Hi, we sell fittings to plumbers who run houses in plastic pipe, and we have no hose tap (hose bibb) to end those lines. They want one for garden hoses and washing machines. It goes straight onto 1/2 in PEX with the usual crimp ring, so the inlet is an ASTM F1807 barb, 12.0 mm over the ribs. The outlet takes a normal 3/4 in garden hose: ASME B1.20.7, 11.5 threads per inch, about 26.9 mm over the thread. The pipe carries the tap. There's no wall plate, though the plumber clips the pipe close behind it. The hose should hang down without kinking, with room for fingers to spin its nut.

People want it on or off in one quick movement, and they want to see from a distance which it is. Wet hands have to manage, so no more than 60 N at the end of the handle. They will also lean on it at the end of its travel; take 3 N m there. Rate it for 14 bar and water up to 70 °C, with a 21 bar shell test, and keep at least 8 mm clear all the way through. It lives outdoors, and somebody will tug the hose down with 100 N. If the handle works loose, nothing may shoot out under pressure.

It often sits in a recessed box, so keep it within 80 mm along the pipe, and let nothing swing out more than 35 mm to either side of the pipe's centreline. Stay under 150 g, since it hangs on plastic. We expect 200,000 a year and need a factory cost of about 3 dollars, so every extra piece has to earn its place.

The designer's answer:

**What the pipe, the hose and the hand ask for**

The pipe and hose fix both ends. Between them I need a shut-off with an 8 mm clear way, and I draw it at 9 mm to leave room for play. Four loads matter: 14 bar in service and 21 bar on test, a 100 N tug at the spout, 60 N at the handle's end in normal use, and 3 N m against the end of travel.

**One movement, visible from a distance**

A washer valve is the cheap, familiar answer. An 8 mm seat needs a lift of a quarter of its diameter, 2 mm, which is 1.3 turns on a 1.5 mm pitch screw. Its handle also shows nothing. A ball valve opens in 90°, and its handle lies along the pipe when open and across it when shut. I take the ball.

The ball floats between two PTFE seats. Line pressure pushes it onto the downstream seat with at most 1.4 MPa × π × 5.6² = 138 N, so the seal tightens as pressure rises.

**Where the hose leaves**

A straight outlet makes the hose bend sharply at its nut. A 90° outlet on the same leg puts the back of the hose thread 11.6 mm below the axis, under a barrel of 11.5 mm radius, which leaves no room for fingers. At 45° the hose has only half as far to bend, and the handle passes about 19 mm above the thread. The elbow sits 13.5 mm from the ball's centre, just beyond the seat, which keeps the length down.

**Getting the ball in**

A 17 mm ball cannot pass the bent spout, so the body opens at the inlet. A separate adapter closes it with an M20 × 1 thread and carries the barb. Splitting the body on the spout side would let the thread decide where the hose points. The adapter is round in function, so it may stop at any angle.

The barrel is 23 mm across, which leaves 1.5 mm of wall over the thread. At 21 bar the hoop stress is 2.1 × 10 / 1.5 = 14 MPa, while forged brass yields at roughly 150 MPa. Another millimetre all round, over 26 mm of length, would add about 16 g, and the mass allowance has only 2 g left.

**A stem that cannot shoot out**

A stem dropped in from above needs a gland nut to hold it. That is another piece to pay for, and the stem is loose once the nut is off. Instead the stem goes in from inside, and its 11.5 mm collar lies under a shoulder around the 9.5 mm neck bore. At 14 bar the thrust is 1.4 × π × 4.75² = 99 N, on 22 mm² of shoulder. This holds with the handle and its nut removed.

The price is an awkward entry. The stem is 26.6 mm long and has to swing upright inside the body, so the chamber is 19 mm wide.

Two 7 × 1.5 mm EPDM O-rings seal the stem. The gap from groove floor to bore is 1.23 mm, which squeezes them by 18%.

**Turning, and stopping**

The handle's long wing reaches 30.7 mm from the stem, inside the 35 mm limit. There 60 N gives 1.8 N m, and I allow 1.5 N m for the friction of seats and rings.

A 60° tab under the hub turns between two lugs on the neck, so a hand leaning on the handle loads the lugs and not the ball. At the tab's outer edge, 10.5 mm along the lug from the stem's axis, 3 N m is 286 N. That is 3.5 mm out from the neck; the lug's section modulus is 13.5 mm³, which gives 74 MPa.

Play in the handle's key and the ball's slot lets the ball lag by about 2°. That does no harm at shut, because the port has left the seat about 13° before the stop.

A plastic handle would be cheaper. If the ball sticks, though, 3 N m presses 3000 × 6 / (4.2 × 6.1²) = 115 MPa on the key's flats, too much for ordinary moulded plastic. Aluminium A380 yields at about 160 MPa, but the key's 1° of draft gathers the load at its upper end, so the local pressure must be worked out and a stuck ball tried before release.

**How 200,000 a year are made**

- **Body:** hot-forged lead-free brass C46500. Cutting a bent body from bar would turn most of the brass into chips. The dies part in the plane of the bend, and the lugs point along the pull with 3° of draft. Outside, only the three ends are cut. Two straight drillings meet in the elbow.
- **Adapter:** C46500, forged with its hexagon and turned from both ends.
- **Ball and stem:** C46500, turned from bar and milled. The ball is then polished and plated.
- **Seats:** turned from PTFE rod. Both are the same piece.
- **Handle:** die cast in one piece, with two die halves and no slides, then powder coated. Its wings are hollow from below, with walls of 2 to 3 mm.
- **Bought:** two O-rings and one M5 stainless flange lock nut.

**Order of assembly**

1. Press the first seat into the body.
2. Roll the O-rings onto the stem. Pass it tip first through the inlet, swing it upright and push it up the neck.
3. Turn the stem to shut, slide the ball's slot onto its tang, then turn both to open.
4. Press the second seat into the adapter, put anaerobic sealant on the thread and screw it home. This bends both seat lips back by 0.15 mm.
5. Fit the handle with its long wing over the spout, then the nut.

**Check against the brief**

- **One quick movement, visible state:** met, 90° between hard stops.
- **PEX barb:** met, 12.0 mm over the ribs.
- **Hose thread:** met, with 26.9 mm, 11.5 threads per inch and the standard's length of 14.3 mm. Half that length would make the valve 5.0 mm shorter, but would leave only about two turns at full diameter to grip a worn hose nut; this thread has about five. The 19 mm mouth inside it is 11.1 mm deep, to save brass.
- **Hose without kinks, room for fingers:** the 45° spout and the 19 mm under the handle serve both; to be tested with stiff hoses and large nuts.
- **8 mm clear:** met. The bore is 9 mm, and about 8.5 mm with the ball's play at its worst.
- **14 bar, 21 bar test:** met for the shell's strength. Tightness is to be tested.
- **70 °C:** PTFE and EPDM suit it, but PTFE creeps, so seat life in hot water is to be tested.
- **Outdoors:** to be tested, for frost with water shut in the ball and for corrosion where the aluminium handle sits on the brass stem.
- **60 N at the handle:** to be tested, since it rests on my friction allowance.
- **3 N m at the stops:** met for a single push, 74 MPa in the lug against a yield of roughly 150 MPa. The lug's root is drawn sharp; it needs a radius, and repeated pushes need a fatigue check.
- **100 N tug:** met in the valve. Taking the full 68.8 mm from the spout's mouth to the barb's tip, 6880 N mm / 84.7 mm³ = 81 MPa in the barb, under the same yield. The pipe relies on its clip.
- **Nothing shoots out:** met by the collar.
- **80 mm long:** met, 77.3 mm.
- **35 mm to the side:** met, about 31 mm with the handle across.
- **150 g:** estimated at 148 g, to be weighed. The outer half of the hose thread takes about 227 mm² × 7.1 mm = 1.6 cm³, or 14 g of that. Only 2 g are left, so the valve to weigh is one with forgings at their thickest. At 16 g per millimetre, 0.13 mm more on the barrel alone uses them up, so the drawing must limit the forgings' thickness or shed brass first.
- **3 dollars:** not costed; quotes for every piece must settle it. The forged body, the missing gland nut, the identical seats and the handle without slides serve it; the lead-free brass works against it.

Some weak spots stay open, but lead is not one of them. The usual CW617N and C360 contain lead, which rules them out for drinking-water lines, and a house's PEX is just that. Body, adapter, ball and stem are all lead-free C46500, which is slower to machine and so costs more. The stem swings in with an estimated 0.24 mm to spare, which the assembly line must prove. The stem's tip ends 0.7 mm below the top of the nut and reaches only the first locking threads, so its lock isn't assured. A longer stem would not swing in, so the handle's floor and the shank's end must go lower, and the stem's shoulder and the neck's top with them, or the key gets shorter and its pressure rises. Tightening torque and loosening also need testing. A stuck ball at 3 N m puts about 113 MPa of shear in the tang and an estimated 180 MPa of pressure on the slot's walls, close to what the bar may stand. The bar's temper must be chosen to yield above 113 × √3 = 196 MPa, and that also needs testing.

design.py (build123d, millimetres) builds the pieces and their assembly, and ends with product, the parts list, where each made piece names the folder of its shop programs. Its other words: bodies: what moves as one, the first standing still; joins: how the copies of a body hold; joints: a tree, each at 0 in the pose drawn; holds_by: the pair that keeps a setting, or hand, or load; flexible: thin and springy; stops: copies that meet at the end of a range; order: each copy with the way it comes from, and how far; show: about six seconds of the product at work; stands: false if it is held, hung or bolted down; mounted: what a wall, door or bench holds; yearly: how many are made in a year; spec: the ratings, loads, sizes and flows of such a product; turn: leaves its place by turning.

FILE: design.py
"""Quarter-turn hose bibb: a floating-ball valve from a 1/2 in PEX barb to a 3/4 in hose thread."""
from math import cos, pi, radians, sin, tan

from build123d import *


# Places count from the ball's centre: x toward the inlet, z up the stem.
BORE = 9  # the clear waterway
TURN = 90
EDGE, SOFT_EDGE = 0.3, 0.5
OVERLAP = 0.05  # by which a blend starts inside the face that it leaves

# Ball and seats
BALL_D, BALL_W, PORT_R = 17, 14, 0.5
SLOT_W, SLOT_Z = 3.5, 6.1  # the slot's floor stays 0.5 outside the seats' faces when shut
POCKET_D, POCKET_X, POCKET_RIM = 15.5, 8.3, 6.3
SEAT_D, SEAT_T = POCKET_D + 0.1, POCKET_X - POCKET_RIM
HEEL_D, LIP_ROOM, SEAT_CONE = 14.4, 0.4, 35  # a seat stands on its heel; the hollow back lets its lip spring
LIP_FLEX = 0.15  # by which the ball bends each lip back once the adapter is home
CONE_Z = POCKET_X + LIP_FLEX - BALL_D / 2 / cos(radians(SEAT_CONE))  # apex of the free seat's face, from its heel
FACE_R, LIP_Z = (SEAT_T - CONE_Z) / tan(radians(SEAT_CONE)), CONE_Z + BORE / 2 * tan(radians(SEAT_CONE))

# Body
BARREL_D, BARREL_END, TAPER_L = 23, 13, 16
SPOUT_D, SPOUT_ANGLE, BEND_R, ELBOW_X = 16.8, 45, 13, -13.5
BEND_LEG = BEND_R * tan(radians(SPOUT_ANGLE / 2))
NECK_D, NECK_TOP, BLEND_R = 15, 21.8, 2  # the neck lies under the hub
LUG_W, LUG_H, LUG_R, LUG_Z, LUG_ROOT, LUG_REACH = 5.4, 3.7, 1.6, 17.1, 6.5, 11.2
FORGE_DRAFT = 3
JOINT_D, FINE_PITCH, JOINT_END = 20, 1, 4.7  # M20 x 1 for the adapter
CHAMBER_D, CHAMBER_X, CHAMBER_END_D, PASSAGE_END = JOINT_D - FINE_PITCH, -3, 16.5, -15  # wide enough to swing the stem in
STEM_BORE, LEAD_IN, LEAD_ANGLE = 9.5, 0.35, 30
RECESS_D, SHOULDER_Z = 12, 10.4  # in the chamber's roof, for the stem's collar
MOUTH_EDGE = 0.2

# Outlet: ASME B1.20.7 3/4-11.5 NH; places count down the spout from the elbow
OUTLET = Plane((ELBOW_X, 0, 0), (0, -1, 0), (-cos(radians(SPOUT_ANGLE)), 0, -sin(radians(SPOUT_ANGLE))))
HOSE_D, HOSE_PITCH = 26.9, 25.4 / 11.5
HOSE_DEPTH, HOSE_FLAT = 0.65 * HOSE_PITCH, HOSE_PITCH / 8
HOSE_BACK, HOSE_END, HOSE_EDGE, BACK_RISE = 11.6, 25.9, 1.5, 0.7
SPOUT_BORE, MOUTH_D, MOUTH_DEPTH, DRILL_POINT = 12, 19, 11.1, 118

# Inlet adapter; places count from its shoulder. Barb: ASTM F1807, 1/2 in PEX
FLANGE_D, FLANGE_RIM, FLANGE_CONE = 22.6, 1.2, 10
HEX_AF, HEX_R, HEX_END, HEX_CLOCK = 15, 1, 6.3, 8
BARB_ROOT, RIB_D, BARB_END = 11.3, 12, 24
RIBS, RIB_FIRST, RIB_PITCH, RIB_BACK, RIB_CREST, RIB_RAMP = 3, 12.3, 4.8, 0.5, 0.8, 0.8
NOSE = POCKET_RIM - BARREL_END
RELIEF_W, RELIEF_DEPTH, THREAD_EDGE = 1.6, 0.7, 0.7  # behind the fine thread

# Stem, blow-out proof: it goes in from the chamber, and its collar bears under the body's shoulder
STEM_D, END_PLAY = STEM_BORE - 0.05, 0.2
TANG_W, TANG_Z = SLOT_W - 0.1, SLOT_Z + END_PLAY
COLLAR_D, COLLAR_Z = 11.5, BALL_D / 2 + END_PLAY
RING_ID, RING_CORD, RING_SQUEEZE, GROOVE_W, GROOVES = 7, 1.5, 0.18, 2, (13.4, 16.8)
GROOVE_D = STEM_BORE - 2 * RING_CORD * (1 - RING_SQUEEZE)
SHANK_D, FLATS, FLATS_Z, FLATS_TOP, STEM_EDGE = 8, 5.2, NECK_TOP + 0.5, 26.5, 0.2
TIP_D, TIP_PITCH, TIP_Z, TIP_EDGE, TIP_RELIEF_D, TIP_RELIEF_W = 5, 0.8, 32.9, 0.5, 3.9, 1.3  # M5

# Handle
HUB_D, HUB_TOP, WING_Z, SKIRT_Z, RIM_R = 22, 34.2, 19.8, 14.6, 0.8
CUP_D, CUP_Z = 16.8, 27.4
LONG_WING, SHORT_WING, ROOT_W, TIP_W, WING_R, ROOT_R = 30.7, 16.7, 10.8, 9.4, 1.6, 1.5
TOP_R, LOW_R = 1.2, 0.7
PARTING_Z = WING_Z + LOW_R
CROWN_R, CROWN_Z = 130, 34
DRAFT, CORE_DRAFT = 1.5, 3.5
SKIRT_BORE, HOOD_Z, BOSS_D, WALL, KEY_PLAY, KEY_DRAFT = 18, 24.3, 12, 2, 0.05, 1
STOP_W = LUG_W / 2 + 0.1  # from the axis to each end of the stop tab, at its foot

# All-metal flange lock nut M5, DIN 6927; it clamps the handle on the stem's shoulder
NUT_AF, NUT_H, NUT_CHAMFER, NUT_COLLAR_D, NUT_SINK_D, NUT_SINK_ANGLE = 8, 6.2, 1.5, 7.8, 6.8, 110
NUT_FLANGE_D, NUT_FLANGE_T = 11.8, 1

AXIS_Z = HOSE_END * sin(radians(SPOUT_ANGLE)) + (HOSE_D / 2 - HOSE_EDGE) * cos(radians(SPOUT_ANGLE))
UP = (Align.CENTER, Align.CENTER, Align.MIN)


def turned(*outline, blends=(), plane=Plane.XY):
    """A round solid from its (radius, height) corners; blends: (corner's index, radius)."""
    with BuildPart() as part:
        with BuildSketch(Plane.XZ) as half:
            Polygon(*outline, align=None)
            for corner, radius in blends:
                fillet(half.vertices().sort_by_distance(outline[corner])[0], radius)
        revolve(axis=Axis.Z)
    return plane * part.part


def drilled(d, mouth, depth, plane):
    """The room that a drill leaves, from the height mouth down, with its point."""
    floor = mouth - depth
    return turned((0, mouth), (d / 2, mouth), (d / 2, floor), (0, floor - d / 2 / tan(radians(DRILL_POINT / 2))), plane=plane)


def body_forging(stock=0):
    """Barrel, bent spout, hose end, neck and stop lugs; the dies part in the plane of the bend. stock: what the three ends have for machining."""
    with BuildLine(Plane.XZ) as spine:
        run = Line((BARREL_END + stock, 0), (ELBOW_X + BEND_LEG, 0))
        bend = JernArc(run @ 1, (-1, 0), BEND_R, SPOUT_ANGLE)
        PolarLine(bend @ 1, HOSE_BACK - BEND_LEG, 180 + SPOUT_ANGLE)
    path, throat, crest, face = spine.wire(), SPOUT_D / 2 - OVERLAP, (HOSE_D + stock) / 2, HOSE_END + stock
    hose_end = turned((0, BEND_LEG), (throat, BEND_LEG), (throat, HOSE_BACK - BACK_RISE), (HOSE_D / 2 - HOSE_EDGE, HOSE_BACK),
                      (crest, HOSE_BACK + HOSE_EDGE - stock / 2), (crest, face - HOSE_EDGE), (crest - HOSE_EDGE, face), (0, face),
                      blends=[(2, BLEND_R)], plane=OUTLET)
    with BuildPart() as lug:
        with BuildSketch(Plane.XZ.offset(LUG_ROOT)):
            with Locations((0, LUG_Z)):
                RectangleRounded(LUG_W, LUG_H, LUG_R)
        extrude(amount=LUG_REACH - LUG_ROOT, taper=FORGE_DRAFT)
        fillet(lug.edges().group_by(Axis.Y)[0], EDGE)
    with BuildPart() as body:
        for t in (k / 18 for k in range(19)):  # the barrel narrows from the ball on
            taper = min(max((t * path.length - BARREL_END - stock) / TAPER_L, 0), 1)
            with BuildSketch(Plane(path @ t, (0, 1, 0), path % t)):
                Circle((SPOUT_D + (BARREL_D - SPOUT_D) * cos(pi / 2 * taper) ** 2) / 2)
        loft()
        Cylinder(NECK_D / 2, NECK_TOP + stock, align=UP)
        fillet(body.edges(Select.NEW), BLEND_R)
        add([hose_end, lug.part, lug.part.mirror(Plane.XZ)])  # the far lug is the stop at shut
    return body.part


def hose_groove():
    """One turn of the hose thread's 60 degree groove."""
    root, over = HOSE_D / 2 - HOSE_DEPTH, HOSE_D / 2 + 0.1
    wide = HOSE_FLAT / 2 + (over - root) * tan(radians(30))
    with BuildPart() as groove:
        with BuildLine():
            Helix(HOSE_PITCH, HOSE_PITCH, root)
        with BuildSketch(Plane.XZ):
            Polygon((root, HOSE_FLAT / 2), (over, wide), (over, -wide), (root, -HOSE_FLAT / 2), align=None)
        sweep(is_frenet=True)
    return groove.part


def chamber():
    """Outline of the ball chamber's far end and the seat pocket."""
    return [(CHAMBER_D / 2, CHAMBER_X), (CHAMBER_END_D / 2, -POCKET_RIM), (POCKET_D / 2, -POCKET_RIM), (POCKET_D / 2, -POCKET_X)]


def make_body():
    forging, groove = body_forging(), hose_groove()
    with BuildPart() as body:
        add(forging)
        for k in range(8):
            add(OUTLET.offset(HOSE_END - k * HOSE_PITCH) * groove, mode=Mode.SUBTRACT)
        # Thread for the adapter, ball chamber and seat pocket
        add(turned((0, BARREL_END), (JOINT_D / 2 + MOUTH_EDGE, BARREL_END), (JOINT_D / 2, BARREL_END - MOUTH_EDGE), (JOINT_D / 2, JOINT_END),
                   (CHAMBER_D / 2, JOINT_END), *chamber(), (0, -POCKET_X), plane=Plane.YZ), mode=Mode.SUBTRACT)
        # Two drilled passages meet in the elbow
        add(drilled(BORE, 0, -PASSAGE_END, Plane.YZ), mode=Mode.SUBTRACT)
        add(drilled(SPOUT_BORE, HOSE_END, HOSE_END, OUTLET), mode=Mode.SUBTRACT)
        add(drilled(MOUTH_D, HOSE_END, MOUTH_DEPTH, OUTLET), mode=Mode.SUBTRACT)
        # Recess for the collar, lead-in for the O-rings and stem bore
        add(turned((0, 0), (RECESS_D / 2, 0), (RECESS_D / 2, SHOULDER_Z), (STEM_BORE / 2 + LEAD_IN, SHOULDER_Z),
                   (STEM_BORE / 2, SHOULDER_Z + LEAD_IN / tan(radians(LEAD_ANGLE))), (STEM_BORE / 2, NECK_TOP), (0, NECK_TOP)), mode=Mode.SUBTRACT)
    return body.part


def fine_thread(d, tip):
    """Outline of a fine male thread from its tip to the shoulder at 0, with lead-in and relief."""
    r = d / 2
    return [(r - THREAD_EDGE, tip), (r, tip + THREAD_EDGE), (r, -RELIEF_W), (r - RELIEF_DEPTH, -RELIEF_W), (r - RELIEF_DEPTH, 0)]


def barb():
    """Outline of the ribbed barb, from the hexagon to the tip."""
    rib = [(BARB_ROOT / 2, 0), (RIB_D / 2, RIB_BACK), (RIB_D / 2, RIB_BACK + RIB_CREST), (BARB_ROOT / 2, RIB_BACK + RIB_CREST + RIB_RAMP)]
    return [(BARB_ROOT / 2, HEX_END), *((r, RIB_FIRST + k * RIB_PITCH + z) for k in range(RIBS) for r, z in rib)]


def adapter_head(stock=0):
    """The forged flange and hexagon. stock: what the rim and the hexagon's end have for turning."""
    slope = tan(radians(FLANGE_CONE))
    flange = turned((0, 0), (FLANGE_D / 2 + stock, 0), (FLANGE_D / 2 + stock, FLANGE_RIM - stock * slope), (0, FLANGE_RIM + FLANGE_D / 2 * slope))
    with BuildPart() as head:
        with BuildSketch() as hexagon:
            RegularPolygon(HEX_AF / 2, 6, major_radius=False)
            fillet(hexagon.vertices(), HEX_R)
        extrude(amount=HEX_END + stock)
        add(flange)
        fillet(head.edges(Select.NEW).filter_by(lambda e: e.center().Z > FLANGE_RIM), HEX_R)
    return head.part


def make_adapter():
    head, spigot, tail = adapter_head(), turned((0, NOSE), *fine_thread(JOINT_D, NOSE), (0, 0)), turned((0, HEX_END), *barb(), (0, BARB_END))
    with BuildPart() as adapter:
        add([head, spigot, tail])
        Hole(BORE / 2)
        with Locations((0, 0, NOSE)):  # seat pocket
            Cylinder(POCKET_D / 2, POCKET_X - POCKET_RIM, align=UP, mode=Mode.SUBTRACT)
    return adapter.part


def make_ball():
    with BuildPart() as ball:
        Sphere(BALL_D / 2, rotation=(0, 90, 0))
        Box(BALL_W, 2 * BALL_D, 2 * BALL_D, mode=Mode.INTERSECT)
        fillet([face.edge() for face in ball.faces().filter_by(Axis.X)], PORT_R)
        Cylinder(BORE / 2, BALL_D, rotation=(0, 90, 0), mode=Mode.SUBTRACT)
        with Locations((0, 0, SLOT_Z)):  # across the bore, so that the shut ball floats onto its seat
            Box(SLOT_W, BALL_D, BALL_D, align=UP, mode=Mode.SUBTRACT)
    return ball.part


def make_seat():
    """Drawn free: fitted, the ball bends its lip toward the pocket's floor."""
    r = SEAT_D / 2
    return turned((BORE / 2, LIP_ROOM), (HEEL_D / 2, 0), (r - EDGE, 0), (r, EDGE), (r, SEAT_T), (FACE_R, SEAT_T), (BORE / 2, LIP_Z))


def stem_outline():
    """From the threaded tip down to the collar's rim."""
    r, shank, tip = STEM_D / 2, SHANK_D / 2, TIP_D / 2
    return [(tip - TIP_EDGE, TIP_Z), (tip, TIP_Z - TIP_EDGE), (tip, FLATS_TOP), (shank - EDGE, FLATS_TOP), (shank, FLATS_TOP - EDGE), (shank, FLATS_Z),
            (r - STEM_EDGE, FLATS_Z), (r, FLATS_Z - STEM_EDGE), (r, SHOULDER_Z), (COLLAR_D / 2, SHOULDER_Z), (COLLAR_D / 2, COLLAR_Z)]


def make_stem():
    r = STEM_D / 2
    shaft = turned((0, TIP_Z), *stem_outline(), (r, COLLAR_Z), (r, TANG_Z + STEM_EDGE), (r - STEM_EDGE, TANG_Z), (0, TANG_Z))
    with BuildPart() as stem:
        add(shaft)
        grooves = [(GROOVE_D, z - GROOVE_W / 2, GROOVE_W) for z in GROOVES]
        for floor, low, width in (*grooves, (TIP_RELIEF_D, FLATS_TOP, TIP_RELIEF_W)):
            with BuildSketch(Plane.XY.offset(low)):
                Circle(STEM_D)
                Circle(floor / 2, mode=Mode.SUBTRACT)
            extrude(amount=width, mode=Mode.SUBTRACT)
        for across, low, high in ((TANG_W, TANG_Z, COLLAR_Z), (FLATS, FLATS_Z, FLATS_TOP)):
            with BuildSketch(Plane.XY.offset(low)):
                with GridLocations(across + STEM_D, 0, 2, 1):
                    Rectangle(STEM_D, STEM_D)
            extrude(amount=high - low, mode=Mode.SUBTRACT)
    return stem.part


def crowned(plan, draft, drop, edge):
    """A plan drawn up from the wings' underside to the arched top, less drop, with round edges."""
    with BuildPart() as part:
        extrude(Plane.XY.offset(WING_Z) * plan, HUB_TOP - WING_Z, taper=draft)
        with Locations((0, 0, CROWN_Z - CROWN_R)):
            Cylinder(CROWN_R - drop, 2 * HUB_D, rotation=(90, 0, 0), mode=Mode.INTERSECT)
        fillet(part.edges().filter_by(lambda e: e.bounding_box().min.Z > WING_Z + 1), edge)
    return part.part


def make_handle():
    lean, core_lean, r = tan(radians(DRAFT)), tan(radians(CORE_DRAFT)), HUB_D / 2
    with BuildSketch() as plan:
        side = [(-LONG_WING, TIP_W / 2), (0, ROOT_W / 2), (SHORT_WING, TIP_W / 2)]
        Polygon(*((x, -y) for x, y in side), *reversed(side), align=None)
        fillet(plan.vertices().filter_by(lambda v: abs(v.X) > r), WING_R)
        Circle(r - OVERLAP)
        fillet(plan.vertices().filter_by(lambda v: abs(v.X) < r and abs(v.Y) < ROOT_W), ROOT_R)
    cores = []  # the wings are hollow from below
    for way, tip in ((-1, LONG_WING), (1, SHORT_WING)):
        with BuildSketch() as core:
            with Locations((way * (r + tip - WALL) / 2, 0)):
                RectangleRounded(tip - WALL - r, TIP_W - 2 * WALL, WING_R)
        cores.append(crowned(core.sketch, CORE_DRAFT, WALL, RIM_R))
    wings = crowned(plan.sketch, DRAFT, 0, TOP_R)
    wings = fillet(wings.edges().group_by(Axis.Z)[0], LOW_R)
    hub = turned((0, SKIRT_Z), (r - lean * (PARTING_Z - SKIRT_Z), SKIRT_Z), (r, PARTING_Z), (r - lean * (HUB_TOP - PARTING_Z), HUB_TOP), (0, HUB_TOP),
                 blends=[(1, SOFT_EDGE), (3, RIM_R)])
    cup = turned((0, CUP_Z), (CUP_D / 2 - core_lean * (HUB_TOP - CUP_Z), CUP_Z), (CUP_D / 2, HUB_TOP), (0, HUB_TOP), blends=[(1, RIM_R)])
    boss = BOSS_D / 2 + core_lean * (HOOD_Z - FLATS_Z)
    hood = turned((0, SKIRT_Z), (SKIRT_BORE / 2, SKIRT_Z), (SKIRT_BORE / 2 - core_lean * (HOOD_Z - SKIRT_Z), HOOD_Z), (boss, HOOD_Z),
                  (BOSS_D / 2, FLATS_Z), (0, FLATS_Z), blends=[(2, RIM_R), (3, RIM_R)])
    with BuildPart() as notch:  # leaves of the skirt one tab, which turns from lug to lug
        with BuildSketch(Plane.XZ, Plane.YZ) as cut:
            Polygon((-HUB_D, 0), (HUB_D, 0), (HUB_D, WING_Z), (core_lean * (WING_Z - SKIRT_Z) - STOP_W, WING_Z), (-STOP_W, SKIRT_Z), (-HUB_D, SKIRT_Z), align=None)
            fillet(cut.vertices().filter_by(lambda v: abs(v.X) < r), RIM_R)
        extrude(amount=HUB_D, both=True)
    with BuildPart() as handle:
        add([wings, hub])
        add([cup, hood, notch.part, *cores], mode=Mode.SUBTRACT)
        fillet(handle.edges().filter_by(GeomType.CIRCLE).group_by(Axis.Z)[-1].sort_by(SortBy.RADIUS)[0], SOFT_EDGE)
        play = KEY_PLAY + (CUP_Z - FLATS_Z) * tan(radians(KEY_DRAFT))
        with BuildSketch(Plane.XY.offset(FLATS_Z)):  # keyed to the stem's flats
            Circle(SHANK_D / 2 + play)
            Rectangle(FLATS + 2 * play, HUB_D, mode=Mode.INTERSECT)
        extrude(amount=CUP_Z - FLATS_Z, taper=KEY_DRAFT, mode=Mode.SUBTRACT)
    return handle.part


def make_o_ring():
    with BuildPart() as ring:
        Torus((RING_ID + RING_CORD) / 2, RING_CORD / 2)
    return ring.part


def make_lock_nut():
    r, flange, sink = NUT_COLLAR_D / 2, NUT_FLANGE_D / 2, NUT_SINK_D / 2
    crown = turned((0, 0), (flange, 0), (flange, NUT_H - NUT_CHAMFER), (r, NUT_H - EDGE), (r, NUT_H), (0, NUT_H))
    foot = turned((0, 0), (flange, 0), (flange, NUT_FLANGE_T), (r, 2 * NUT_FLANGE_T), (0, 2 * NUT_FLANGE_T))
    with BuildPart() as nut:
        with BuildSketch():
            RegularPolygon(NUT_AF / 2, 6, major_radius=False, rotation=30)
        extrude(amount=NUT_H)
        add(crown, mode=Mode.INTERSECT)
        add(foot)
        with Locations((0, 0, NUT_H)):
            CounterSinkHole(TIP_D / 2, sink, counter_sink_angle=NUT_SINK_ANGLE)
    return nut.part


if __name__ == "__main__":
    seat, ring = make_seat(), make_o_ring()
    assembly = Compound(children=[
        Location((0, 0, AXIS_Z)) * make_body(),  # Body-1
        Location((-POCKET_X, 0, AXIS_Z), (0, 90, 0)) * seat,  # Seat-1
        Location((0, 0, AXIS_Z)) * make_ball(),  # Ball-1
        Location((POCKET_X, 0, AXIS_Z), (0, -90, 0)) * seat,  # Seat-2
        Location((BARREL_END, 0, AXIS_Z), (0, 90, 90 + HEX_CLOCK)) * make_adapter(),  # Inlet adapter-1
        Location((0, 0, AXIS_Z)) * make_stem(),  # Stem-1
        *[Location((0, 0, AXIS_Z + z)) * ring for z in GROOVES],  # O-ring
        Location((0, 0, AXIS_Z)) * make_handle(),  # Handle-1
        Location((0, 0, AXIS_Z + CUP_Z)) * make_lock_nut(),  # Lock nut-1
    ])


def thread(male, d, pitch, start, end):
    return {"male": male, "d": d, "pitch": pitch, "from": start, "to": end}


WETTED_BRASS = "lead-free brass C46500"

product = {
    "name": "Quarter-turn hose bibb, 1/2 in PEX x 3/4 in hose thread",
    "yearly": 200000,
    "pieces": {
        "Body": {"folder": "body", "material": WETTED_BRASS, "finish": "brass",
                 "threads": [thread(False, JOINT_D, FINE_PITCH, [BARREL_END, 0, 0], [JOINT_END, 0, 0])]},
        "Inlet adapter": {"folder": "inlet_adapter", "material": WETTED_BRASS, "finish": "brass",
                          "threads": [thread(True, JOINT_D, FINE_PITCH, [0, 0, NOSE], [0, 0, -RELIEF_W])]},
        "Ball": {"folder": "ball", "material": WETTED_BRASS, "finish": "chrome"},
        "Seat": {"folder": "seat", "material": "PTFE", "finish": "white plastic", "flexible": True},
        "Stem": {"folder": "stem", "material": WETTED_BRASS, "finish": "brass",
                 "threads": [thread(True, TIP_D, TIP_PITCH, [0, 0, TIP_Z], [0, 0, FLATS_TOP + TIP_RELIEF_W])]},
        "Handle": {"folder": "handle", "material": "aluminium A380", "finish": "#101a86 paint"},
        "O-ring": {"bought": f"ORING {RING_ID}x{RING_CORD}", "material": "rubber EPDM", "finish": "black rubber"},
        "Lock nut": {"bought": "all-metal flange lock nut M5, DIN 6927, A2", "material": "stainless steel 304", "finish": "stainless steel", "grams": 2,
                     "threads": [thread(False, TIP_D, TIP_PITCH, [0, 0, 0], [0, 0, NUT_H - (NUT_SINK_D - TIP_D) / 2 / tan(radians(NUT_SINK_ANGLE / 2))])]},
    },
    # The ball turns with the stem, but floats along its slot when shut; the stem has its end play
    "bodies": {"valve": ["Body-1"], "spindle": ["Stem-1", "Ball-1", "Handle-1", "Lock nut-1", "O-ring-1", "O-ring-2"]},
    "joins": [["Seat-1", "Body-1", "press"], ["Seat-2", "Inlet adapter-1", "press"],  # the fit holds them until the ball clamps them
              ["Inlet adapter-1", "Body-1", "glue"]],  # anaerobic sealant locks the thread
    "joints": [{"name": "shut", "type": "hinge", "on": "valve", "moves": "spindle", "at": [0, 0, AXIS_Z], "axis": [0, 0, -1],
                "range": [0, TURN], "holds_by": ["O-ring-1", "Body-1"]}],  # the seats' lips on the ball add their friction
    "stops": [{"joint": "shut", "at": at, "between": ["Handle-1", "Body-1"]} for at in (0, TURN)],

    "order": [
        {"put": ["Body-1"]},
        {"put": ["Seat-1"], "from": [1, 0, 0], "travel": 25},
        {"group": "stem", "steps": [{"put": ["Stem-1"]}, {"put": ["O-ring-1"], "from": [0, 0, 1], "travel": 25},
                                    {"put": ["O-ring-2"], "from": [0, 0, 1], "travel": 25}]},
        # Tip first through the mouth, swung upright in the chamber, then pushed up the neck; the swing is drawn straight
        {"put": ["@stem"], "path": [[0, 0, -14], [30, 0, 0]]},
        # With the stem turned to shut, the ball's slot slides onto the tang; both are then turned open
        {"put": ["Ball-1"], "turn": {"at": [0, 0, AXIS_Z], "axis": [0, 0, -1], "angle": TURN}, "from": [1, 0, 0], "travel": 35},
        {"group": "inlet", "steps": [{"put": ["Inlet adapter-1"]}, {"put": ["Seat-2"], "from": [-1, 0, 0], "travel": 10}]},
        {"put": ["@inlet"], "from": [1, 0, 0], "travel": 50},
        {"put": ["Handle-1"], "from": [0, 0, 1], "travel": 70},
        {"put": ["Lock nut-1"], "from": [0, 0, 1], "travel": 80},
    ],
    "show": [{"move": {"shut": TURN}, "seconds": 2}, {"move": {"shut": TURN / 2}, "seconds": 1.5}, {"move": {"shut": 0}, "seconds": 1.5}],
    "stands": False,
    "mounted": ["Inlet adapter-1"],  # the crimped PEX line carries the valve
    "spec": {
        "size": [77, 27, 61],
        "loads": [{"in": "Body-1", "bar": 14}, {"in": "Inlet adapter-1", "bar": 14},
                  {"joint": "shut", "newton_metres": 3},  # a hand's full force against a stop
                  {"on": "Body-1", "newtons": 100, "way": [0, 0, -1], "at": list(OUTLET.offset(HOSE_END).origin + (0, 0, AXIS_Z))}],  # a tug on the hose
        "flows": [{"of": "water", "bar": 14, "in": [BARREL_END + BARB_END - BORE, 0, AXIS_Z],
                   "out": list(OUTLET.offset(BEND_LEG).origin + (0, 0, AXIS_Z)), "open": {"shut": 0}, "shut": {"shut": TURN}, "bore": 8.9}],
    },
}
